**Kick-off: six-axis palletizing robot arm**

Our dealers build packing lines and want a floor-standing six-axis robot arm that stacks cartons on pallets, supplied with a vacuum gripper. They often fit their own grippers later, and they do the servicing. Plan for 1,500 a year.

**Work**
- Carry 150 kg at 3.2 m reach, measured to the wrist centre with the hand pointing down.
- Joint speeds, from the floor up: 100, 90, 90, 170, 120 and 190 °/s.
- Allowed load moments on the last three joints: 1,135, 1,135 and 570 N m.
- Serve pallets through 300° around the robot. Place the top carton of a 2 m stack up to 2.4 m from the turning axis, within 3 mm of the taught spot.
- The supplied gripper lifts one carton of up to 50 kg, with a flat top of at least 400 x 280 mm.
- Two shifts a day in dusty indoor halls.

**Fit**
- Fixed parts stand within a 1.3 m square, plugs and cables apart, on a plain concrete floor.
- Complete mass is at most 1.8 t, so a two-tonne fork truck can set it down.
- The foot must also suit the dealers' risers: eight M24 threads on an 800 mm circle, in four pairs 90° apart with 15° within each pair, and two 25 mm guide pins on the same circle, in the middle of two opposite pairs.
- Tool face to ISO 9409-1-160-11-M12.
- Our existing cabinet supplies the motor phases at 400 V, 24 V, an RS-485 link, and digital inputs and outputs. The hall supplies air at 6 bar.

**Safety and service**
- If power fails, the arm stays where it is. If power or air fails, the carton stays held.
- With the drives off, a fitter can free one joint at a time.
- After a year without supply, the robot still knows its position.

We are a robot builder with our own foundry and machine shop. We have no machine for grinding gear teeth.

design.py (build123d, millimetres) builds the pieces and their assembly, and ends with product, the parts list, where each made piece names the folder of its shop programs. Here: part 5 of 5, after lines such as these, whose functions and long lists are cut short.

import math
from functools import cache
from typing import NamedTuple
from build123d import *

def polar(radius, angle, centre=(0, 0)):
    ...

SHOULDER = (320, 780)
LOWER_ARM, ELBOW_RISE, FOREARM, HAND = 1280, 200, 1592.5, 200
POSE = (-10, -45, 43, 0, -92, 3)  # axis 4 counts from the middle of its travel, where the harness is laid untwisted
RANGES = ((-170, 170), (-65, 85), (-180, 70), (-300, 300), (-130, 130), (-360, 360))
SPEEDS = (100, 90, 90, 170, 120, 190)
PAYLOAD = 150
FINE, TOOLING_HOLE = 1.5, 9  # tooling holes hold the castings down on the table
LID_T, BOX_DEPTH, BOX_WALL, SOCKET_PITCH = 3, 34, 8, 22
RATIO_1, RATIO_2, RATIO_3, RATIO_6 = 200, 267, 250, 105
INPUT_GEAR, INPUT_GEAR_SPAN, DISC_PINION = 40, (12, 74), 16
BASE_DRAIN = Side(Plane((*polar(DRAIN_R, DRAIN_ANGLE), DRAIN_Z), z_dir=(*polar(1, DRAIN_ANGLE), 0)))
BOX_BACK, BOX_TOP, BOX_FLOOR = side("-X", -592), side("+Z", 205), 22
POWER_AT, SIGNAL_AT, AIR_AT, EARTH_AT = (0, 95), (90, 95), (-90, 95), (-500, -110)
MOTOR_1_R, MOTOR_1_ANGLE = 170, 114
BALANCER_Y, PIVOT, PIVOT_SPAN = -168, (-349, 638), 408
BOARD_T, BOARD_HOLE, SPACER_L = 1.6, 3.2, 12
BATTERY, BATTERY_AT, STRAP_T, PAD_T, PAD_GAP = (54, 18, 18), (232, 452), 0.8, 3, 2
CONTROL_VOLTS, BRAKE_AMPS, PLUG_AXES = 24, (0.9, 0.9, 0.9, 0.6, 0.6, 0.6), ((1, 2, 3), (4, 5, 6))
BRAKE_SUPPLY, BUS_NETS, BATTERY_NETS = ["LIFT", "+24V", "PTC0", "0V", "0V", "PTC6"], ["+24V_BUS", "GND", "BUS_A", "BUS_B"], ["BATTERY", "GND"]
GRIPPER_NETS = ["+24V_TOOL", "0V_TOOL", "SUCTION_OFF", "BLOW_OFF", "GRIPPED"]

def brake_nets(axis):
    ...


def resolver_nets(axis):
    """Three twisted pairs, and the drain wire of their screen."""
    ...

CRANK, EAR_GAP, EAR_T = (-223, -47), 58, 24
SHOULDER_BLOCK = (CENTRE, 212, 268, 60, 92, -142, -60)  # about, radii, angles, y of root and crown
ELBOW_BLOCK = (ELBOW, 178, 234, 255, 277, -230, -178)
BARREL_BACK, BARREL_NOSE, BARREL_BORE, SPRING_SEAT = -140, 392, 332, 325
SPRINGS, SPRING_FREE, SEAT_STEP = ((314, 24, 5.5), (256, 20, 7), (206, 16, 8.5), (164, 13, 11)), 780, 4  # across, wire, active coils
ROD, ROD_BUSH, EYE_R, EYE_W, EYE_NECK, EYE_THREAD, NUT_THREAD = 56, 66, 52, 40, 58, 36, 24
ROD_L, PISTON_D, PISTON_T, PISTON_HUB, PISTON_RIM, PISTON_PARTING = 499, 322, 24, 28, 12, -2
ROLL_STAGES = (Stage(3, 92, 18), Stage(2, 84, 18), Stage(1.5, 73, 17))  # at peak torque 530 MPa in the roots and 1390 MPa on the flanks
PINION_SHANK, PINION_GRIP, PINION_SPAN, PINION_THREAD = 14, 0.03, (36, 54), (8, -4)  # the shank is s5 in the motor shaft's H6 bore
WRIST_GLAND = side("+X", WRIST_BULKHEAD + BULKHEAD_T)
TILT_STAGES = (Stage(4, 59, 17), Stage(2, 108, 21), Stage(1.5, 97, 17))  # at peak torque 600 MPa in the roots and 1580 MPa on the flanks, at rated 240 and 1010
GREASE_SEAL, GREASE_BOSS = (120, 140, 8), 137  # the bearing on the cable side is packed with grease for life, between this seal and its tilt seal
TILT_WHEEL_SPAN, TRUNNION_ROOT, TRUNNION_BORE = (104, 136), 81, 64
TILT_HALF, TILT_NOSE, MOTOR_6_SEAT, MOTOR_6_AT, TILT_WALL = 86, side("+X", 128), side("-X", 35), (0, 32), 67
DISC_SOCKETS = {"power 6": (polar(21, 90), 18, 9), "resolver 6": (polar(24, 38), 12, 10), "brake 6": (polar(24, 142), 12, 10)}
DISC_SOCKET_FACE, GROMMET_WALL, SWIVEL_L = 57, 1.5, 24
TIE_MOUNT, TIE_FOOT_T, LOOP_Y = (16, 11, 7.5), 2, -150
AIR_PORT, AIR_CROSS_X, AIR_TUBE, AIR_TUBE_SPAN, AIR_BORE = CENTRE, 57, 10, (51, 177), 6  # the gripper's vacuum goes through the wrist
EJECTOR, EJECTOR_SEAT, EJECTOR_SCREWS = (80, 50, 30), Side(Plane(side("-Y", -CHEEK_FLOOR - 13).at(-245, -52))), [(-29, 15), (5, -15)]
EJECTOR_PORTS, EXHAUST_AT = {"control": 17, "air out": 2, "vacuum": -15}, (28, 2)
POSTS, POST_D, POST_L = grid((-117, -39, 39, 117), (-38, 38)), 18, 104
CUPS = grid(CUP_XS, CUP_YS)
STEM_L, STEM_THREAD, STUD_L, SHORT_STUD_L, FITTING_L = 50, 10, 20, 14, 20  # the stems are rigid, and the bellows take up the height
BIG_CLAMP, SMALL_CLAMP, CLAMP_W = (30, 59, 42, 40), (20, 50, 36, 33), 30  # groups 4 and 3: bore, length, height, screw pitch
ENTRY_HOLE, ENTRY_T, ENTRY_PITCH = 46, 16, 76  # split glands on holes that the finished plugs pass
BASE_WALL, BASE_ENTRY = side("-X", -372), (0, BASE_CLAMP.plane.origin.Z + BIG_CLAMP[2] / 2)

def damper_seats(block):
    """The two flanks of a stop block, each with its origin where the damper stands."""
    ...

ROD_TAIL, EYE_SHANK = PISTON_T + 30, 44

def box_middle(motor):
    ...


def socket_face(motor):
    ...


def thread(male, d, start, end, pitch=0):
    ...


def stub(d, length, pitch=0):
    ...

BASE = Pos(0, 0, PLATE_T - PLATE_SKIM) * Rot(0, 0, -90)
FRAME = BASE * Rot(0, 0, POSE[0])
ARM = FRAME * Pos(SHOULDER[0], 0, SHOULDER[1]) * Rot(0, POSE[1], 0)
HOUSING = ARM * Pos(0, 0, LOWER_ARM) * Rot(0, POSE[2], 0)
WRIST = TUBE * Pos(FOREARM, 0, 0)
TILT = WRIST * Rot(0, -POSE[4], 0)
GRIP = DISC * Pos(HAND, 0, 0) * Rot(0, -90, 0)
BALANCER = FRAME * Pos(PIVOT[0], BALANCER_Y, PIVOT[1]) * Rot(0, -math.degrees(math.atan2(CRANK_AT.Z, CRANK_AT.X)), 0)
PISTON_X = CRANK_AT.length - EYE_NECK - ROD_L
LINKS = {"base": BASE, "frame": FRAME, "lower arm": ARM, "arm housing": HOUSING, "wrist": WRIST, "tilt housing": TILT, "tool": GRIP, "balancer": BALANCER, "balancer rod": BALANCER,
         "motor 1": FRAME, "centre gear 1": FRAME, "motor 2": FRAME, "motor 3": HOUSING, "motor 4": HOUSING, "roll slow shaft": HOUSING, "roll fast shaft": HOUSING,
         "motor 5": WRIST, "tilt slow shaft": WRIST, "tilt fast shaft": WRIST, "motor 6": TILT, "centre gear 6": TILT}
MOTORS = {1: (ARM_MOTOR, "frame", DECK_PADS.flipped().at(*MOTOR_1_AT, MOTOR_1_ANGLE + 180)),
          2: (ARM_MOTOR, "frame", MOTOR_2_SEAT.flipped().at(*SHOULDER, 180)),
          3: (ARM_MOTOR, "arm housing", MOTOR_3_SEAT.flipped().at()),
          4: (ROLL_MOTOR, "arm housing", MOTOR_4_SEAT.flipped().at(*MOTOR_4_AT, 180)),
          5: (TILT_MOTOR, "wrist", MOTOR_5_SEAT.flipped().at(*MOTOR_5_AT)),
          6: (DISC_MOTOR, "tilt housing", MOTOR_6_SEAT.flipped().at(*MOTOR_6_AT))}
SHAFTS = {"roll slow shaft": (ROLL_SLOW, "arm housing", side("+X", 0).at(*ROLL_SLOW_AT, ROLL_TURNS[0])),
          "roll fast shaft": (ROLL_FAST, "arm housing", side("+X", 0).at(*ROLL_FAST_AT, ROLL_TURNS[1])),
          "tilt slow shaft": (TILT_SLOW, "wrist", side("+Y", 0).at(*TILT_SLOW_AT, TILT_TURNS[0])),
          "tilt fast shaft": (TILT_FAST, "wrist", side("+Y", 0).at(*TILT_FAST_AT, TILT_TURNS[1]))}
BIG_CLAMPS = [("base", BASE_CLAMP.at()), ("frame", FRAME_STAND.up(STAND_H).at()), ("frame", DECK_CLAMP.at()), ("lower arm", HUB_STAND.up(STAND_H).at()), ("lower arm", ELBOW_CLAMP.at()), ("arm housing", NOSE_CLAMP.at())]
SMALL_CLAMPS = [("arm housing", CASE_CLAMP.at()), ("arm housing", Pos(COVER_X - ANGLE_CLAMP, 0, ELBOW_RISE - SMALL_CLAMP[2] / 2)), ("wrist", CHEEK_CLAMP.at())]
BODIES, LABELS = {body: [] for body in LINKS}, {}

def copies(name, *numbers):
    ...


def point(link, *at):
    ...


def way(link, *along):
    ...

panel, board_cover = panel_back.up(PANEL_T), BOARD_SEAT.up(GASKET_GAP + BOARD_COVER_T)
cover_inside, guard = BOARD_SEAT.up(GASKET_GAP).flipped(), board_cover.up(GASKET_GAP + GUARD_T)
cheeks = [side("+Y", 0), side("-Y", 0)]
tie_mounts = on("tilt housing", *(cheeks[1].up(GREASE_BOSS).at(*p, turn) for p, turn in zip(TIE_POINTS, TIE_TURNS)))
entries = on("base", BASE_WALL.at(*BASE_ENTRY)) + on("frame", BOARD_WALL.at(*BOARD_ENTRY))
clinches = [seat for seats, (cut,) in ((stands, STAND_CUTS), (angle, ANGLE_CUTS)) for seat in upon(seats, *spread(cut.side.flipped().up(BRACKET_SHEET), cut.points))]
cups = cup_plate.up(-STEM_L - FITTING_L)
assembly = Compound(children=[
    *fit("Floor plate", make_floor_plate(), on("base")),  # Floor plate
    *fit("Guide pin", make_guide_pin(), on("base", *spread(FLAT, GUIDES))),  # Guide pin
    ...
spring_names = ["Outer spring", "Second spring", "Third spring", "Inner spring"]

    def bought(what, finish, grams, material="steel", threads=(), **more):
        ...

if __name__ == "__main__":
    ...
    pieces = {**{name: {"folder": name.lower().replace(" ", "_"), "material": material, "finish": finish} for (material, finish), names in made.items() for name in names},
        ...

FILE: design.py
              "Power socket": bought("heavy-duty bulkhead connector 16 B, 40 poles and earth, 500 V 16 A, with screen frame", "grey paint", 240, "aluminium"),
              "Signal socket": bought("M23 panel connector, 12 poles", "nickel", 45, "brass", stub(20, 16, FINE)),
              "Air inlet": bought("bulkhead push-in fitting for 6 mm hose", "nickel", 25, "brass", stub(12, 16, FINE)),
              "Air swivel": bought("rotary push-in fitting M10x1 for 8 mm hose, for vacuum and pressure", "nickel", 22, "brass", stub(10, 6, 1)),
              "Board spacer": bought("hexagon spacer M3x12, male and female", "brass", 2, "brass", stub(3, 4.5) + [thread(False, 3, (0, 0, SPACER_L), (0, 0, 5))]),
              "Battery": bought("lithium battery pack 3.6 V 3.6 Ah, sleeved, with fuse and lead", "blue plastic", 24, "PVC"),
              "Battery pad": bought("self-adhesive foam pad 54x18x3", "black foam", 0.5, "foam"),
              "Ejector": bought("compact vacuum ejector, 6 bar, 90 l/min, 24 V 3 W, with normally open suction valve, normally closed blow-off valve, non-return valve, vacuum switch, "
                                "filter, silencer and sealed exhaust flange", "black plastic", 220, "PBT"),
              "Cup fitting": bought("suction cup fitting M10 with check valve", "black plastic", 9, "aluminium", [thread(False, STEM_THREAD, (0, 0, FITTING_L), (0, 0, FITTING_L - SHORT_STUD_L - 1))]),
              "Suction cup": bought("bellows suction cup 80 mm", "#d2c03c rubber", 38, "rubber NBR"),
              "Carton": bought("filled carton 520x290x215", "#c9ab7c card", 10000, "card", prop=True)}
    for name in ("Roll", "Tilt", "Disc"):
        pieces[f"{name} motor rotor"]["threads"] = [thread(False, 5, *((0, 0, z) for z in PINION_THREAD))]
    pieces["Piston rod"]["threads"] = [thread(False, EYE_THREAD, (0, 0, ROD_L), (0, 0, ROD_L - EYE_SHANK - 4), 2)]
    pieces["Rod eye"]["threads"] = [thread(True, EYE_THREAD, (0, 0, EYE_NECK + 5), (0, 0, EYE_NECK + EYE_SHANK), 2)]
    pieces["Gripper post"]["threads"] = [thread(True, STEM_THREAD, (0, 0, POST_L + 3), (0, 0, POST_L + SHORT_STUD_L))]
    pieces["Cup stem"]["threads"] = [thread(True, STEM_THREAD, (0, 0, 3), (0, 0, STUD_L)), thread(True, STEM_THREAD, (0, 0, -STEM_L - 3), (0, 0, -STEM_L - SHORT_STUD_L))]
    pieces["Manifold"]["threads"] = [thread(False, STEM_THREAD, (*p, 0), (*p, SHORT_STUD_L + 0.5)) for p in POSTS]

    def pressed(name, *into):
        return [[copy, host, "press"] for copy, host in zip(copies(name), into * len(copies(name)))]

    shaft_names = [name.capitalize() + "-1" for name in SHAFTS]
    joins = [*pressed("Cable guard", "Reducer 1 carrier-1"), *pressed("Deck seal", "Frame-1"), *pressed("Bracket dowel", "Frame-1"),
             *pressed("Pivot bush", "Balancer housing-1"), *pressed("Rod bush", "Balancer housing-1"), *pressed("Rod wiper", "Balancer housing-1"), *pressed("Eye bearing outer ring", "Rod eye-1"),
             *[[f"Reducer {k} input gear-1", f"Arm motor rotor-{k}", "press"] for k in (1, 2, 3)], *pressed("Reducer 6 input gear", "Disc motor rotor-1"),
             *pressed("Motor pinion", "Roll motor rotor-1", "Tilt motor rotor-1"),
             *pressed("Front bearing outer ring", "Arm housing-1"), *pressed("Rear bearing outer ring", "Arm housing-1"), *pressed("Front seal", "Arm housing-1"),
             *pressed("Front bearing inner ring", "Arm tube-1"), *pressed("Rear bearing inner ring", "Arm tube-1"), *pressed("Rear seal", "Gear cover-1"),
             *pressed("Cable sleeve", "Roll wheel-1"), *pressed("Gear cover dowel", "Arm housing-1"), *pressed("Flange dowel", "Extender-1", "Wrist housing-1"),
             *[[name.replace("shaft", "wheel"), name, "press"] for name in shaft_names],
             *pressed("Shaft bearing inner ring", *(name for name in shaft_names for _ in range(2))),
             *[[cup, host, "press"] for host, numbers in (("Arm housing-1", (2, 4)), ("Wrist housing-1", (5, 7))) for cup in copies("Shaft bearing outer ring", *numbers)],
             *pressed("Oil seal", "Reducer 6 carrier-1"),
             *pressed("Tilt bearing outer ring", "Wrist housing-1"), *pressed("Tilt bearing inner ring", "Tilt hub-1", "Hollow trunnion-1"), *pressed("Tilt seal", "Wrist housing-1"),
             *pressed("Grease seal", "Wrist housing-1"), *pressed("Signal grommet", "Tilt housing-1"),
             *pressed("Wrist dowel", "Wrist housing-1"), *pressed("Red cap", "Wrist gear cover-1"), *pressed("Air tube", "Tilt housing-1"), *pressed("Air seal", "Tool disc-1"),
             *pressed("Tool pin", "Gripper adapter-1"), *pressed("Suction cup", *copies("Cup fitting")), *pressed("Tilt hub dowel", "Tilt hub-1"), *pressed("Lead grommet", "Tilt housing-1"),
             *pressed("Clinch nut", *(name for name in copies("Clamp stand") + copies("Clamp angle") for _ in range(2))),
             ["Battery pad-1", "Board cover-1", "glue"]]

    def hinge(name, parent, child, at, axis, **more):
        return {"name": name, "type": "hinge", "on": parent, "moves": child, "at": point(LINKS[parent], *at), "axis": way(LINKS[parent], *axis), **more}

    X, Y, Z, BACK, RIGHT, DOWN = (1, 0, 0), (0, 1, 0), (0, 0, 1), (-1, 0, 0), (0, -1, 0), (0, 0, -1)
    chain = list(LINKS)[:7]
    axes = [((0, 0, 256), Z), ((SHOULDER[0], -45, SHOULDER[1]), Y), ((0, -168, LOWER_ARM), Y), ((0, 0, ELBOW_RISE), X), ((0, 0, 0), RIGHT), ((128, 0, 0), X)]
    joints = [*[hinge(f"axis {k + 1}", chain[k], chain[k + 1], *axes[k], range=[limit - POSE[k] for limit in RANGES[k]]) for k in range(6)],
              *[hinge(f"motor {k}", body, f"motor {k}", place.position, axes[k - 1][1]) for k, (_, body, place) in MOTORS.items()],
              *[hinge(name, body, name, (place * Pos(0, 0, sum(shaft.ends) / 2)).position, X if body == "arm housing" else RIGHT) for name, (shaft, body, place) in SHAFTS.items()],
              hinge("centre gear 1", "frame", "centre gear 1", (0, 0, 333), Z),
              hinge("centre gear 6", "tilt housing", "centre gear 6", (80, 0, 0), X),
              hinge("balancer swing", "frame", "balancer", (PIVOT[0], BALANCER_Y, PIVOT[1]), Y, range=[-37, 3]),  # swing and stroke have no stops of their own: axis 2 ends them
              {"name": "balancer stroke", "type": "slide", "on": "balancer", "moves": "balancer rod", "at": point(BALANCER, BARREL_NOSE, 0, 0), "axis": way(BALANCER, *X), "range": [-96, 160]}]

    def geared(follows, drive, ratio, follower, driver, **more):
        return {"follows": follows, "drive": drive, "ratio": ratio, "between": [follower, driver], **more}

    def train(axis, name, stages, pinion):
        turning = [f"axis {axis}", f"{name.lower()} slow shaft", f"{name.lower()} fast shaft", f"motor {axis}"]
        pairs = [(f"{name} slow shaft-1", f"{name} wheel-1"), (f"{name} fast shaft-1", f"{name} slow wheel-1"), (pinion, f"{name} fast wheel-1")]
        return [geared(turning[k + 1], turning[k], -stage.wheel / stage.pinion, *pairs[k]) for k, stage in enumerate(stages)]

    def hollow_reducer(axis, ratio, first_stage):
        return [geared(f"centre gear {axis}", f"axis {axis}", ratio / first_stage, f"Reducer {axis} centre gear-1", f"Reducer {axis} carrier-1", unit=True),
                geared(f"motor {axis}", f"centre gear {axis}", -first_stage, f"Reducer {axis} input gear-1", f"Reducer {axis} centre gear-1", unit=True)]

    couples = [*hollow_reducer(1, -RATIO_1, 2 * MOTOR_1_R / INPUT_GEAR - 1),
               geared("motor 2", "axis 2", RATIO_2, "Reducer 2 input gear-1", "Reducer 2 carrier-1", unit=True),
               geared("motor 3", "axis 3", -RATIO_3, "Reducer 3 input gear-1", "Reducer 3 carrier-1", unit=True),
               *train(4, "Roll", ROLL_STAGES, "Motor pinion-1"), *train(5, "Tilt", TILT_STAGES, "Motor pinion-2"),
               *hollow_reducer(6, RATIO_6, 2 * MOTOR_6_AT[1] / DISC_PINION - 1)]

    # Torque at the joint: the motor's, times the ratio, times 0.85 for a cycloidal reducer or 0.94 for three spur stages, and no more than the gearing's rating.
    # With full payload the balancer leaves axis 2 with 5 kN m at most, halfway out: 22 N m and 14 A at its motor.
    # The rated torques hold up to half speed; the top speeds, up to 4000 rpm at the arm motors, last for part of a move and lie within the motors' peak curve.
    motor_names = {1: ("Arm motor", 1), 2: ("Arm motor", 2), 3: ("Arm motor", 3), 4: ("Roll motor", 1), 5: ("Tilt motor", 1), 6: ("Disc motor", 1)}
    torques = {1: (4000, 10000), 2: (5400, 15500), 3: (5000, 12500), 4: (1135, 2800), 5: (1135, 2800), 6: (570, 1500)}
    drives = [{"joint": f"axis {k}", "by": [f"{name} stator-{n}", f"{name} rotor-{n}"], "rated": torques[k][0], "peak": torques[k][1], "speed": SPEEDS[k - 1], "brake": True} for k, (name, n) in motor_names.items()]

    def put(link, along, travel, *steps):
        """One step after another from the same side; a step is a piece's name for all its copies, a group, or a list of copies."""
        return [{"put": step if isinstance(step, list) else [step] if step[0] == "@" else copies(step), "from": way(link, *along), "travel": travel} for step in steps]

    def put_round(link, moves, names):
        """Copies that go in round a corner: the moves lead from their place outward."""
        return {"put": names, "path": [list((link * Pos(*move)).position - link.position) for move in moves]}

    def bolt_flange(first):
        return [put_round(WRIST, [(-45, 0, 0), (0, 0, 400 * sense)], copies("Flange screw", *range(first + k, first + k + 6))) for k, sense in ((0, 1), (6, -1))]

    def group(name, first, *steps):
        return {"group": name, "steps": [{"put": first if isinstance(first, list) else copies(first)}, *steps]}

    def outer(name, *numbers):
        return copies(name + " bearing outer ring", *numbers)

    def inner(name, *numbers):
        return copies(name + " bearing inner ring", *numbers)

    def reducer_parts(axis):
        return [copy for part in ("case", "carrier", "bearing", "centre gear") for copy in copies(f"Reducer {axis} {part}")]

    def mount_motor(axis):
        (name, n), (motor, body, place) = motor_names[axis], MOTORS[axis]
        link, size, k = LINKS[body] * place, "Large" if axis < 4 else "Small", (axis - 1) % 3
        gear = [copies("Motor pinion", axis - 3), copies("Pinion screw", axis - 3)] if axis in (4, 5) else [f"Reducer {axis} input gear"]
        return [group(f"motor {axis}", [f"{name}{part}-{n}" for part in ("", " stator", " rotor", " brake", " resolver")], *put(link, Z, 70, copies(f"{size} motor O-ring", k + 1), *gear)),
                *put(link, DOWN, 320, f"@motor {axis}", copies(f"{size} motor screw", *range(4 * k + 1, 4 * k + 5)))]

    def close_motor(axis):
        (motor, body, place), size, k = MOTORS[axis], "Large" if axis < 4 else "Small", (axis - 1) % 3 + 1
        return [*[put_round(LINKS[body] * place, [(12, 0, 0), (0, 0, -150)], copies("Motor gland", axis))] * bool(motor.gland),
                *put(LINKS[body] * place, DOWN, 30, copies(f"{size} lid gasket", k), copies(f"{size} motor lid", k), copies("Motor lid screw", *range(4 * axis - 3, 4 * axis + 1)))]

    def dress_shaft(k):
        """A countershaft gets its key, its wheel and both its cones on the bench press."""
        name, (shaft, body, place) = list(SHAFTS.items())[k]
        link, key = LINKS[body] * place, copies("Key" if k % 2 else "Large key", k // 2 + 1)
        return group(name, name.capitalize(), *put(link, X, 30, key), *put(link, Z if shaft.hub > shaft.pinion else DOWN, 60, name.capitalize().replace("shaft", "wheel")),
                     *put(link, DOWN, 30, inner("Shaft", 2 * k + 1)), *put(link, Z, 30, inner("Shaft", 2 * k + 2)))

    def mesh_shafts(name):
        """The slow wheel can't pass the fast shaft's cone, so the two shafts are meshed first and go in together."""
        (_, body, slow), (_, _, fast) = SHAFTS[f"{name} slow shaft"], SHAFTS[f"{name} fast shaft"]
        return group(f"{name} shafts", [f"@{name} fast shaft"], *put(LINKS[body], (slow.position - fast.position).normalized(), 90, f"@{name} slow shaft"))

    def cap_parts(first):
        return [*(copies(name, first, first + 1) for name in ("Shaft shim", "Cap O-ring", "Bearing cap")), copies("Bearing cap screw", *range(4 * first - 3, 4 * first + 5))]

    def close_clamps(size, seats):
        return [step for k, (body, place) in enumerate(seats) for step in put(LINKS[body] * place, Z, 60, copies(f"{size} clamp", k + 1), copies(f"{size} clamp screw", 2 * k + 1, 2 * k + 2))]

    # The robot is built on a trestle, so that the drum stays open from below for the harness, and meets its floor plate last.
    order = [group("plate", "Floor plate", *put(BASE, Z, 60, "Guide pin", "Guide pin screw")),
             *[group(f"bracket {k + 1}", [name], *put(LINKS[body] * place, Z, 10, copies("Clinch nut", 2 * k + 1, 2 * k + 2)))
               for k, (name, (body, place)) in enumerate(zip(copies("Clamp stand") + copies("Clamp angle"), clinches[::2]))],
             group("stand", "Frame", *put(FRAME, DOWN, 260, "Stop pin", "Deck seal", "Reducer 1 O-ring", reducer_parts(1), "Frame screw"), *put(FRAME, X, 30, "Stop pin screw"),
                   *put(FRAME, Z, 260, "Cable guard"), *put(FRAME, DOWN, 260, "Guard ring", "Drain O-ring", "Base", "Base screw")),
             {"put": ["@stand"]}, *put(BASE, Z, 300, "Earth washer", "Earth screw"), *put(BASE * BASE_DRAIN.at(), Z, 20, copies("Drain plug", 1)),
             *put(FRAME, Z, 260, copies("Oil plug", 1, 2)), *put(FRAME, BACK, 80, "@bracket 1", copies("Stand screw", 1, 2)), *mount_motor(1),
             *put(FRAME, RIGHT, 220, "Reducer 2 O-ring", reducer_parts(2), "Shoulder case screw"),
             group("lower arm", "Lower arm", *[step for k, seat in enumerate(damper_seats(SHOULDER_BLOCK) + damper_seats(ELBOW_BLOCK)) for step in put(ARM * seat.at(), Z, 20, copies("Arm damper", k + 1))]),
             *put(FRAME, RIGHT, 220, "@lower arm", "Shoulder screw", "@bracket 2", copies("Stand screw", 3, 4)), *put(FRAME, Y, 80, copies("Oil plug", 3, 4), copies("Drain plug", 2)), *mount_motor(2),
             group("piston", "Piston rod", *put(BALANCER, BACK, 60, "Piston", "Piston nut")),
             group("eye", "Rod eye", *put(BALANCER, Y, 50, outer("Eye") + inner("Eye"))),
             # A draw bar in the rod's front thread pulls the piston in against the springs while the cover is bolted on. Then a jack screw in the cover
             # holds the rod out until the crank pin has pushed a slave pin out of the eye and its spacers, and the plug takes its place
             group("balancer", "Balancer housing", *put(BALANCER, X, 90, "Rod bush", "Rod wiper"), *put(BALANCER, Z, 20, copies("Grease plug", 3)), *put(BALANCER, Y, 40, copies("Pivot bush", 1)), *put(BALANCER, RIGHT, 40, copies("Pivot bush", 2)),
                   *put(BALANCER, BACK, 650, *spring_names, "@piston", "Balancer cover", "Balancer cover screw"), *put(BALANCER, X, 60, "@eye"),
                   *put(BALANCER, Y, 30, copies("Eye spacer", 1)), *put(BALANCER, RIGHT, 30, copies("Eye spacer", 2))),
             *put(BALANCER, BACK, 700, "@balancer"), *put(FRAME, Y, 80, copies("Pivot pin", 1), copies("Pin screw", 1, 2, 3), copies("Grease plug", 1)),

             *put(FRAME, RIGHT, 130, "Bracket dowel", "Balancer bracket", "Bracket screw", copies("Pivot pin", 2), "Crank pin", copies("Pin screw", *range(4, 10)), copies("Grease plug", 2)),
             *put(BALANCER, BACK, 30, "Jack plug"),
             group("arm tube", "Arm tube", *put(HOUSING, BACK, 420, "Front seal", inner("Front"))),
             group("roll wheel", "Roll wheel", *put(HOUSING, BACK, 30, "Cable sleeve")),
             *[dress_shaft(k) for k in range(4)], mesh_shafts("roll"), mesh_shafts("tilt"), *[mount_motor(axis)[0] for axis in (3, 4, 5, 6)],
             group("upper arm", "Arm housing", *put(HOUSING, BACK, 160, outer("Rear"), outer("Shaft", 2, 4)),
                   *put(HOUSING, X, 420, outer("Front"), "@arm tube"), *put(HOUSING, BACK, 160, inner("Rear"), "Roll shim", "Roll O-ring", "@roll wheel", "Roll wheel screw"),
                   *mount_motor(4)[1:], *put(HOUSING, BACK, 150, "@roll shafts"),
                   *put(HOUSING, BACK, 100, "Gear cover dowel", "Gear gasket", "Gear cover", "Gear cover screw", outer("Shaft", 1, 3), *cap_parts(1),
                        "Rear seal", copies("Oil plug", 7, 8), "@bracket 3", "Angle screw"),
                   *put(HOUSING, RIGHT, 120, "Reducer 3 O-ring", reducer_parts(3), "Elbow case screw"), *put(HOUSING, Y, 30, copies("Oil plug", 5, 6)), *mount_motor(3)[1:]),
             *put(HOUSING, Y, 100, "@upper arm"), *put(ARM, RIGHT, 150, "Elbow screw"),
             group("extender", "Extender", *put(WRIST, BACK, 30, copies("Flange dowel", 1))),
             *put(WRIST, X, 40, "@extender"), *bolt_flange(1),
             group("tilt", "Tilt housing", *put(TILT, BACK, 20, "Gallery plug"), *put(TILT, RIGHT, 20, "Crossing plug", "Lead grommet", "Signal grommet"), *put(TILT, Z, 20, copies("Tilt damper", 1), copies("Drain plug", 3)),
                   *put(TILT, DOWN, 20, copies("Tilt damper", 2)), *put(TILT, X, 130, "Air tube", "Reducer 6 O-ring", reducer_parts(6), "Tilt case screw", "Oil seal"), *mount_motor(6)[1:], *close_motor(6)),
             group("tilt wheel", "Tilt hub", *put(WRIST, RIGHT, 60, inner("Tilt", 1), "Tilt wheel", "Tilt wheel screw", "Tilt hub dowel", copies("Trunnion O-ring", 1))),
             group("trunnion", "Hollow trunnion", *put(WRIST, Y, 50, "Tilt shim", inner("Tilt", 2), copies("Trunnion O-ring", 2))),
             group("wrist", "Wrist housing", *put(WRIST, BACK, 30, copies("Flange dowel", 2)), *put(WRIST, Y, 60, copies("Tilt seal", 1), outer("Tilt", 1), outer("Shaft", 5, 7)),
                   *put(WRIST, RIGHT, 60, copies("Tilt seal", 2), outer("Tilt", 2)), *put(WRIST, X, 300, "Vent plug", "@tilt"), *put(WRIST, Y, 80, "@tilt wheel", "Tilt hub screw"),
                   *put(WRIST, RIGHT, 80, "Air swivel", "@trunnion", "Trunnion screw", "Grease seal", "Tie mount", "Tie mount screw", "Ejector", "Ejector screw"), *put(WRIST, Y, 150, "@tilt shafts"),
                   *put(WRIST, Y, 70, "Wrist dowel", "Wrist gear gasket", "Wrist gear cover", "Wrist gear cover screw", outer("Shaft", 6, 8), *cap_parts(3), "Red cap", copies("Oil plug", 9, 10))),
             *put(WRIST, X, 40, "@wrist"), *bolt_flange(13),
             group("panel", "Connector plate", *put(BASE, BACK, 60, "Power socket", "Power socket screw", "Signal socket", "Air inlet"), *put(BASE, X, 30, "Signal socket nut", "Air inlet nut")),
             *put(BASE, BACK, 70, "Panel gasket", "@panel", "Connector plate screw"),
             # The finished harness goes in here. Its glands are split and close round it; the wrist gland is reached through the room of motor 5, which follows.
             # Its spiral is dressed from below, and the plugs of motor 6 are pushed home through the hollow trunnion.
             put_round(BASE, [(-3, 0, 0), (0, 0, 40), (-90, 0, 0), (0, 0, 300)], copies("Base gland")), put_round(BASE, [(-60, 0, 0), (0, 0, 300)], copies("Gland screw", 1, 2)),
             *put(FRAME, RIGHT, 60, "Board gland", copies("Gland screw", 3, 4)), put_round(WRIST, [(120, 0, 0), (0, -200, 0)], copies("Wrist gland")), *mount_motor(5)[1:],
             *put(BASE, Z, 300, copies("Large clamp", 1), copies("Large clamp screw", 1, 2)), *close_clamps("Large", BIG_CLAMPS)[2:], *close_clamps("Small", SMALL_CLAMPS),
             group("boards", "Board cover", *put(FRAME, RIGHT, 30, "Battery pad", "Battery", "Battery strap", "Strap screw", "Board spacer", "Brake board", "Measuring board", "Board screw")),
             *put(FRAME, Y, 60, "Board gasket", "@boards", "Board cover screw", "Guard gasket", "Button guard", "Button guard screw"),
             *[step for axis in range(1, 6) for step in close_motor(axis)],
             *put(WRIST, RIGHT, 60, "Wrist gasket", "Wrist cable cover", "Wrist cable cover screw", copies("Hatch gasket", 2), copies("Tube hatch", 2), copies("Hatch screw", 3, 4)),
             *put(WRIST, Y, 30, copies("Hatch gasket", 1), copies("Tube hatch", 1), copies("Hatch screw", 1, 2)), *put(BASE, Z, 30, "Base gasket", "Base lid", "Base lid screw"),
             *put(BASE, DOWN, 60, "@plate"),
             *[put_round(BASE, [(0, 0, 100), (0, 400 if k < 2 else -400, 0)], copies(name, 2 * k + 1, 2 * k + 2)) for k in range(4) for name in ("Foot washer", "Foot bolt")],
             group("tool disc", "Tool disc", *put(GRIP, Z, 20, "Air seal", "Disc O-ring")),
             group("adapter", "Gripper adapter", *put(GRIP, Z, 30, "Tool pin", "Adapter O-ring")),
             group("manifold", "Manifold", *put(GRIP, Y, 20, copies("Port plug", *range(1, 11))), *put(GRIP, RIGHT, 20, copies("Port plug", *range(11, 21))),
                   *put(GRIP, X, 20, copies("Manifold plug", 1)), *put(GRIP, BACK, 20, copies("Manifold plug", 2)), *put(GRIP, DOWN, 50, "Gripper post")),
             group("cups", "Cup plate", *put(GRIP, Z, 30, "Channel gasket", "Channel lid"), *put(GRIP, DOWN, 30, "Cup stem"), *put(GRIP, Z, 30, copies("Dome nut", *range(1, len(CUPS) + 1))),
                   *put(GRIP, DOWN, 30, "Cup fitting")),
             *put(GRIP, DOWN, 60, "@tool disc", "Disc screw", "@adapter", "Adapter screw", "Manifold O-ring", "@manifold", "Manifold screw", "@cups", copies("Dome nut")[len(CUPS):], "Suction cup", "Carton")]

    # The harness. A run names its ends and holds, the free lengths between them, and the points that it is led along.
    def spot(link, at, direction, word="along"):
        return {"at": point(link, *at), word: way(link, *direction)}

    def end(copy, by, link, at, out, row=Y, **more):
        return {"on": copy, "by": by, **spot(link, at, out, "out"), "row": way(link, *row), **more}

    def ejector_end(port, by):
        return end("Ejector-1", by, WRIST * EJECTOR_SEAT.at(), (EJECTOR[0] / 2, EJECTOR_PORTS[port], EJECTOR[2] / 2), X)

    def led(link, *points):
        return [point(link, *p) for p in points]

    def sleeved(*via):
        return {"via": list(via), "cover": "white braid"}

    def cable(kind, start, finish, nets, pins, colours, amps):
        """Cores on consecutive pins, from the two first pins given."""
        return {"kind": kind, "from": start, "to": finish, "cores": [[net, str(pins[0] + k), str(pins[1] + k), colours[k], amps[k] if k < len(amps) else 0] for k, net in enumerate(nets)]}

    PHASES, SIGNALS = ("black", "brown", "grey", "green-yellow"), ("white", "brown", "green", "yellow", "grey", "pink", "screen")
    MOTOR_AMPS, MOTOR_CORES, POWER_PLUG, SIGNAL_PLUG = (13, 15.5, 14.5, 6, 5, 4.5), (3.3, 3.3, 3.3, 1.5, 1.5, 0.75), "Mega-Fit 2x2", "Micro-Fit 2x6"
    ends = {"power": end("Connector plate-1", "heavy-duty 40", BASE * panel.at(*POWER_AT), (0, 0, -20), DOWN, X, drawn="Power socket-1", amps=16),
            "signal": end("Connector plate-1", "M23 12", BASE * panel.at(*SIGNAL_AT), (0, 0, -16), DOWN, X, drawn="Signal socket-1"),
            "air in": end("Air inlet-1", "fitting", BASE * panel.at(*AIR_AT), (0, 0, -16), DOWN, X),
            "earth": end("Earth screw-1", "ring M6", BASE, (*EARTH_AT, BOX_FLOOR + 20.7), X, Z),
            "air out": ejector_end("air out", "fitting"), "control": ejector_end("control", "M8 5"),
            **{name: end("Disc motor-1", kind, TILT * cheeks[1].up(DISC_SOCKET_FACE).at(*at), (0, 0, 0), Z)
               for (name, (at, _, _)), kind in zip(DISC_SOCKETS.items(), ("M12 power 4", "push-pull 7", "push-pull 4"))},
            **{name: {"board": f"{board} board-1", "ref": f"J{k}"}
               for board, names in (("Brake", ("brake supply", "brakes 1", "brakes 2")), ("Measuring", ("resolvers 1", "resolvers 2", "bus"))) for k, name in enumerate(names, 1)}}
    holds = {**{f"{size.lower()} {k}": {"by": f"{size} clamp-{k}", **spot(LINKS[body] * place, (0, 0, clamp[2] / 2), X)}
                for size, clamp, seats in (("Large", BIG_CLAMP, BIG_CLAMPS), ("Small", SMALL_CLAMP, SMALL_CLAMPS)) for k, (body, place) in enumerate(seats, 1)},
             **{f"{name.lower()} gland": {"by": f"{name} gland-1", **spot(LINKS[body] * place, (0, 0, ENTRY_T / 2), Z)} for name, (body, place) in zip(("Base", "Board"), entries)},
             "wrist gland": {"by": "Wrist gland-1", **spot(WRIST * WRIST_GLAND.at(), (0, 0, 5), Z)},
             **{f"tie {k}": {"tie": f"Tie mount-{k}", **spot(TILT * place, (0, 0, -LOOP_Y - GREASE_BOSS), X)} for k, (_, place) in enumerate(tie_mounts, 1)},
             "base fork": spot(BASE, (-450, *BASE_ENTRY), X), "deck fork": spot(FRAME, (-2, -6, 520), (1, -2, 8)) | {"body": "frame"},
             "frame fork": spot(FRAME, (92, -135, 470), (3, -4, -4)) | {"body": "frame"}, "housing fork": spot(HOUSING, (193, 0, 35), Y) | {"body": "arm housing"}}
    loop = [(x, LOOP_Y, z) for k, r in enumerate((80, 80, 80, 80, 90, 90, 72, 68, 62)) for x, z in [polar(r, 90 - 60 * k)]]
    runs = [["power", 136, "base fork", 38, "large 1", 32, "base gland"], ["signal", 175, "base fork"], ["air in", 175, "base fork"], ["earth", 135, "base fork"],
            # Half a turn of spiral in the drum winds and unwinds with axis 1, and spares the upright stretch.
            sleeved("base gland", 1180, *led(BASE, (-290, 15, 60), (-205, 120, 50), (-80, 195, 45), (70, 185, 45), (150, 95, 50), (115, 5, 70), (30, -5, 130), (0, 0, 300)), "large 2"),
            ["large 2", 66, "deck fork"],
            sleeved("deck fork", 243, *led(FRAME, (25, -40, 590), (10, -15, 655)), "gland 1"),
            sleeved("deck fork", 568, *led(FRAME, (25, 35, 600), (60, 150, 735), (100, 290, 778), (160, 358, 780)), "gland 2"),
            sleeved("deck fork", 232, *led(FRAME, (42, -62, 570), (72, -105, 528)), "frame fork", 96, "large 3"),
            sleeved("frame fork", 280, *led(FRAME, (140, -135, 470), (195, -80, 470), (205, 0, 470)), "board gland"),
            *[["board gland", 270 if "resolvers" in name else 250, name] for name, plug in ends.items() if "board" in plug],
            sleeved("large 3", 670, *led(FRAME, (205, -300, 455), (270, -365, 545), (325, -360, 660), (340, -290, 735), (320, -228, 780)), "large 4"),
            {"via": ["large 4", 1195, *led(ARM, (45, -215, 170), (58, -243, 420), (45, -260, 650), (30, -282, 880), (12, -297, 1100)), "large 5"], "cover": "ties"},
            sleeved("large 5", 700, *led(HOUSING, (-20, -330, 15), (-15, -410, 55), (80, -425, 115), (170, -335, 165), (193, -220, 175)), "large 6"),
            sleeved("large 6", 175, *led(HOUSING, (193, -80, 58)), "housing fork"),
            sleeved("housing fork", 258, *led(HOUSING, (190, 105, 15), (160, 175, 0)), "gland 3"),
            sleeved("housing fork", 262, *led(HOUSING, (175, 100, 70), (125, 135, 115), (100, 160, 143)), "gland 4"),
            sleeved("housing fork", 490, *led(HOUSING, (160, 60, -20), (90, 105, -85), (0, 125, -100), (-85, 130, -68), (-135, 130, -18)), "small 1"),
            sleeved("small 1", 450, *led(HOUSING, (-255, 120, 0), (-345, 80, 45), (-395, 30, 130), (-375, 3, 192)), "small 2"),
            sleeved("small 2", 1410, "wrist gland"),
            {"via": ["wrist gland", 316, *led(WRIST, (-462, -10, 20), (-422, -45, 68), (-360, -100, 70), (-310, -128, 64)), "small 3"], "cover": "ties"},
            ["small 3", 340, *led(WRIST, (-200, -122, 64), (-155, -114, 22), (-205, -116, -16)), "gland 5"],
            ["small 3", 225, *led(WRIST, (-180, -122, 48), (-138, -120, 10)), "control"],
            ["small 3", 290, *led(WRIST, (-175, -130, 50), (-122, -130, 5), (-160, -128, -46)), "air out"],
            # The three cables of motor 6 run round the nose of the cover and back in a loop, which rolls along the cheek as axis 5 turns.
            {"via": ["small 3", 1005, *led(WRIST, (-140, LOOP_Y, 76), *loop), "tie 2", 83, "tie 1"], "cover": "braid"},
            ["tie 1", 110, "power 6"], ["tie 1", 127, "resolver 6"], ["tie 1", 95, "brake 6"]]
    cables = [cable("6x0.75 robot cable", "power", "brake supply", BRAKE_SUPPLY, (25, 1), SIGNALS, (sum(BRAKE_AMPS), BRAKE_AMPS[0], 0, *[sum(BRAKE_AMPS) / 2] * 2)),
              cable("4x0.25 screened robot cable", "signal", "bus", BUS_NETS, (1, 1), SIGNALS, (0.2, 0.2)),
              cable("5x0.14 robot cable", "signal", "control", GRIPPER_NETS, (5, 1), SIGNALS, (0.13, 0.13)),
              {"kind": "PU hose 6x4", "d": 6, "from": "air in", "to": "air out"}]
    for axis, (motor, body, place) in MOTORS.items():
        link, (plug, k), phases = LINKS[body] * place, divmod(axis - 1, 3), [*(f"{phase}{axis}" for phase in "UVW"), "PE"]
        resolver, brake, brake_pin = (f"signal {axis}", f"signal {axis}", 8) if motor.gland else (f"resolver {axis}", f"brake {axis}", 1)
        if motor.gland:
            holds[f"gland {axis}"] = {"by": f"Motor gland-{axis}", **spot(link, (motor.body / 2 + 5, 0, box_middle(motor)), X)}
            for name, kind, y in ((f"power {axis}", POWER_PLUG, SOCKET_PITCH / 2), (f"signal {axis}", SIGNAL_PLUG, -SOCKET_PITCH / 2)):
                ends[name] = end("{}-{}".format(*motor_names[axis]), kind, link, (socket_face(motor), y, box_middle(motor)), X, after=f"Motor gland-{axis}")
                runs.append([f"gland {axis}", motor.body - (27 if kind == POWER_PLUG else 20), name])
        cables += [cable(f"4x{MOTOR_CORES[axis - 1]} PTFE screened robot cable", "power", f"power {axis}", phases, (4 * axis - 3, 1), PHASES, [MOTOR_AMPS[axis - 1]] * 3),
                   cable("3x2x0.14 screened robot cable", f"resolvers {plug + 1}", resolver, resolver_nets(axis), (7 * k + 1, 1), SIGNALS, (0.015, 0.015)),
                   cable("4x0.34 robot cable", f"brakes {plug + 1}", brake, brake_nets(axis), (4 * k + 1, brake_pin), SIGNALS, [BRAKE_AMPS[axis - 1]] * 2)]
    wires = [["PE", "power.31", "earth.1", "2.5 mm2 green-yellow"]]
    harnesses = [{"name": "Arm harness", "after": "Connector plate screw-1", "ends": ends, "holds": holds, "runs": runs, "cables": cables, "wires": wires},
                 # The swivel lies on axis 5 and takes its turn, so this hose lies still.
                 {"name": "Vacuum hose", "after": "Ejector screw-1",
                  "ends": {"vacuum": ejector_end("vacuum", "fitting"), "swivel": end("Air swivel-1", "fitting", TILT * cheeks[1].up(TRUNNION_ROOT).at(*AIR_PORT), (0, 0, SWIVEL_L), Z)},
                  "runs": [["vacuum", 285, *led(WRIST, (-130, -158, -60), (-62, -164, -32), (-14, -150, -8)), "swivel"]],
                  "cables": [{"kind": "PU hose 8x6", "d": 8, "from": "vacuum", "to": "swivel"}]},
                 {"name": "Battery lead", "after": "Board screw-1",
                  "ends": {"cell": end("Battery-1", "lead", FRAME * cover_inside.up(PAD_GAP).at(*BATTERY_AT), (BATTERY[0] / 2 - 6, 0, BATTERY[2]), Z), "board": {"board": "Measuring board-1", "ref": "J4"}},
                  "runs": [["cell", 75, "board"]],
                  "wires": [[net, f"cell.{k}", f"board.{k}", f"AWG26 {colour}", 0.01] for k, (net, colour) in enumerate(zip(BATTERY_NETS, ("red", "black")), 1)]}]

    product = {
        "name": "Six-axis palletizing robot",
        "yearly": 1500,
        "pieces": pieces,
        "bodies": BODIES,
        "joins": joins,
        "joints": joints,
        "couples": couples,
        "loops": [{"between": ["balancer rod", "lower arm"], "at": point(ARM, CRANK[0], BALANCER_Y, CRANK[1]), "axis": way(ARM, *Y)}],
        "springs": [{"copy": f"{name}-1", "from": ["balancer rod", point(BALANCER, PISTON_X - PISTON_HUB + k * SEAT_STEP, 0, 0)], "to": ["balancer", point(BALANCER, SPRING_SEAT + k * SEAT_STEP, 0, 0)]}
                    for k, name in enumerate(spring_names)],
        "drives": drives,
        "tools": [{"on": "Tool disc-1", "at": point(GRIP, 0, 0, 0), "payload_kg": PAYLOAD}],
        # All rails come from the controller's cabinet, which holds the six drives, their contactors and the stop buttons; a stop cuts the drives and drops LIFT, and the board's 33 V clamps let the brakes close at once.
        # U, V, W of each axis: its drive, 400 V; 13, 15.5, 14.5, 6, 5 and 4.5 A at rated torque, and three times that for half a second; a four-core cable from the power socket to each motor.
        # Its screen is earthed on the socket's frame and in the motor's gland, that of axis 6 in the shell of its plug.
        # LIFT: the brake contactor, 24 V, 4.5 A, and +24V: the release supply, 0.9 A; through the power socket to the brake board, and on by a fuse and a four-core cable to each brake.
        # +24V_TOOL: 0.13 A, with two controller outputs and one input, by a five-core cable from the signal socket to the ejector. Only SUCTION_OFF with BLOW_OFF releases the carton.
        # Without power the ejector goes on sucking. Without air its non-return valve shuts the vacuum in, and GRIPPED falls at 60 kPa, with 3.3 kN still held, and stops the arm.
        # PTC0 to PTC6: the motors' thermistors in series, in the brake cables, to the controller's temperature input.
        # +24V_BUS: 0.2 A, with the RS-485 pair from the signal socket to the measuring board, which reads each resolver by a cable of three twisted pairs, whose screen it earths.
        # BATTERY: 3.6 V; with the bus off it feeds the board and its exciter, which pulses the resolvers, so that the turns are still counted: 0.22 mA, or 16,000 hours.
        "harnesses": harnesses,
        "order": order,
        "stands": False,
        "mounted": ["Floor plate-1"],
        "show": [{"move": {"axis 2": 20, "axis 3": -35, "axis 4": -25, "axis 5": -15}, "seconds": 1},
                 {"move": {"axis 1": 105, "axis 2": 45, "axis 3": -40, "axis 4": 0, "axis 5": 5, "axis 6": 180}, "seconds": 1.6},
                 {"move": {"axis 2": 75, "axis 3": -30, "axis 5": 45}, "seconds": 1.2},
                 {"move": {"axis 2": 45, "axis 3": -40, "axis 5": 5}, "seconds": 0.8},
                 {"move": {"axis 1": 0, "axis 2": 0, "axis 3": 0, "axis 5": 0, "axis 6": -180}, "seconds": 2}],
        "spec": {"grams": 1280000 + 258000 + 8000,
                 "volts": 400, "watts": 2800, "mates": [["Tool disc-1", "PCD 160"], ["Base-1", "PCD 800"]],
                 "loads": [{"on": "Tool disc-1", "newtons": 10 * PAYLOAD, "way": DOWN}, *({"joint": f"axis {k}", "newton_metres": torques[k][0]} for k in (4, 5, 6)), {"in": "Air tube-1", "bar": 6}],
                 # Compressed air through the ejector, and the air that it draws from a cup at 0.8 bar below the atmosphere.
                 "flows": [{"of": "air", "bar": 6, "in": point(WRIST * EJECTOR_SEAT.at(), EJECTOR[0] / 2 - 3, EJECTOR_PORTS["air out"], EJECTOR[2] / 2),
                            "out": point(WRIST * EJECTOR_SEAT.at(), *EXHAUST_AT, -15), "bore": 2.5},
                           {"of": "air", "bar": 0.8, "in": point(GRIP * cups.at(*CUPS[0]), 0, 0, -8), "out": point(TILT, 0, -TRUNNION_ROOT - 14, 0), "bore": 2.5}]},
    }
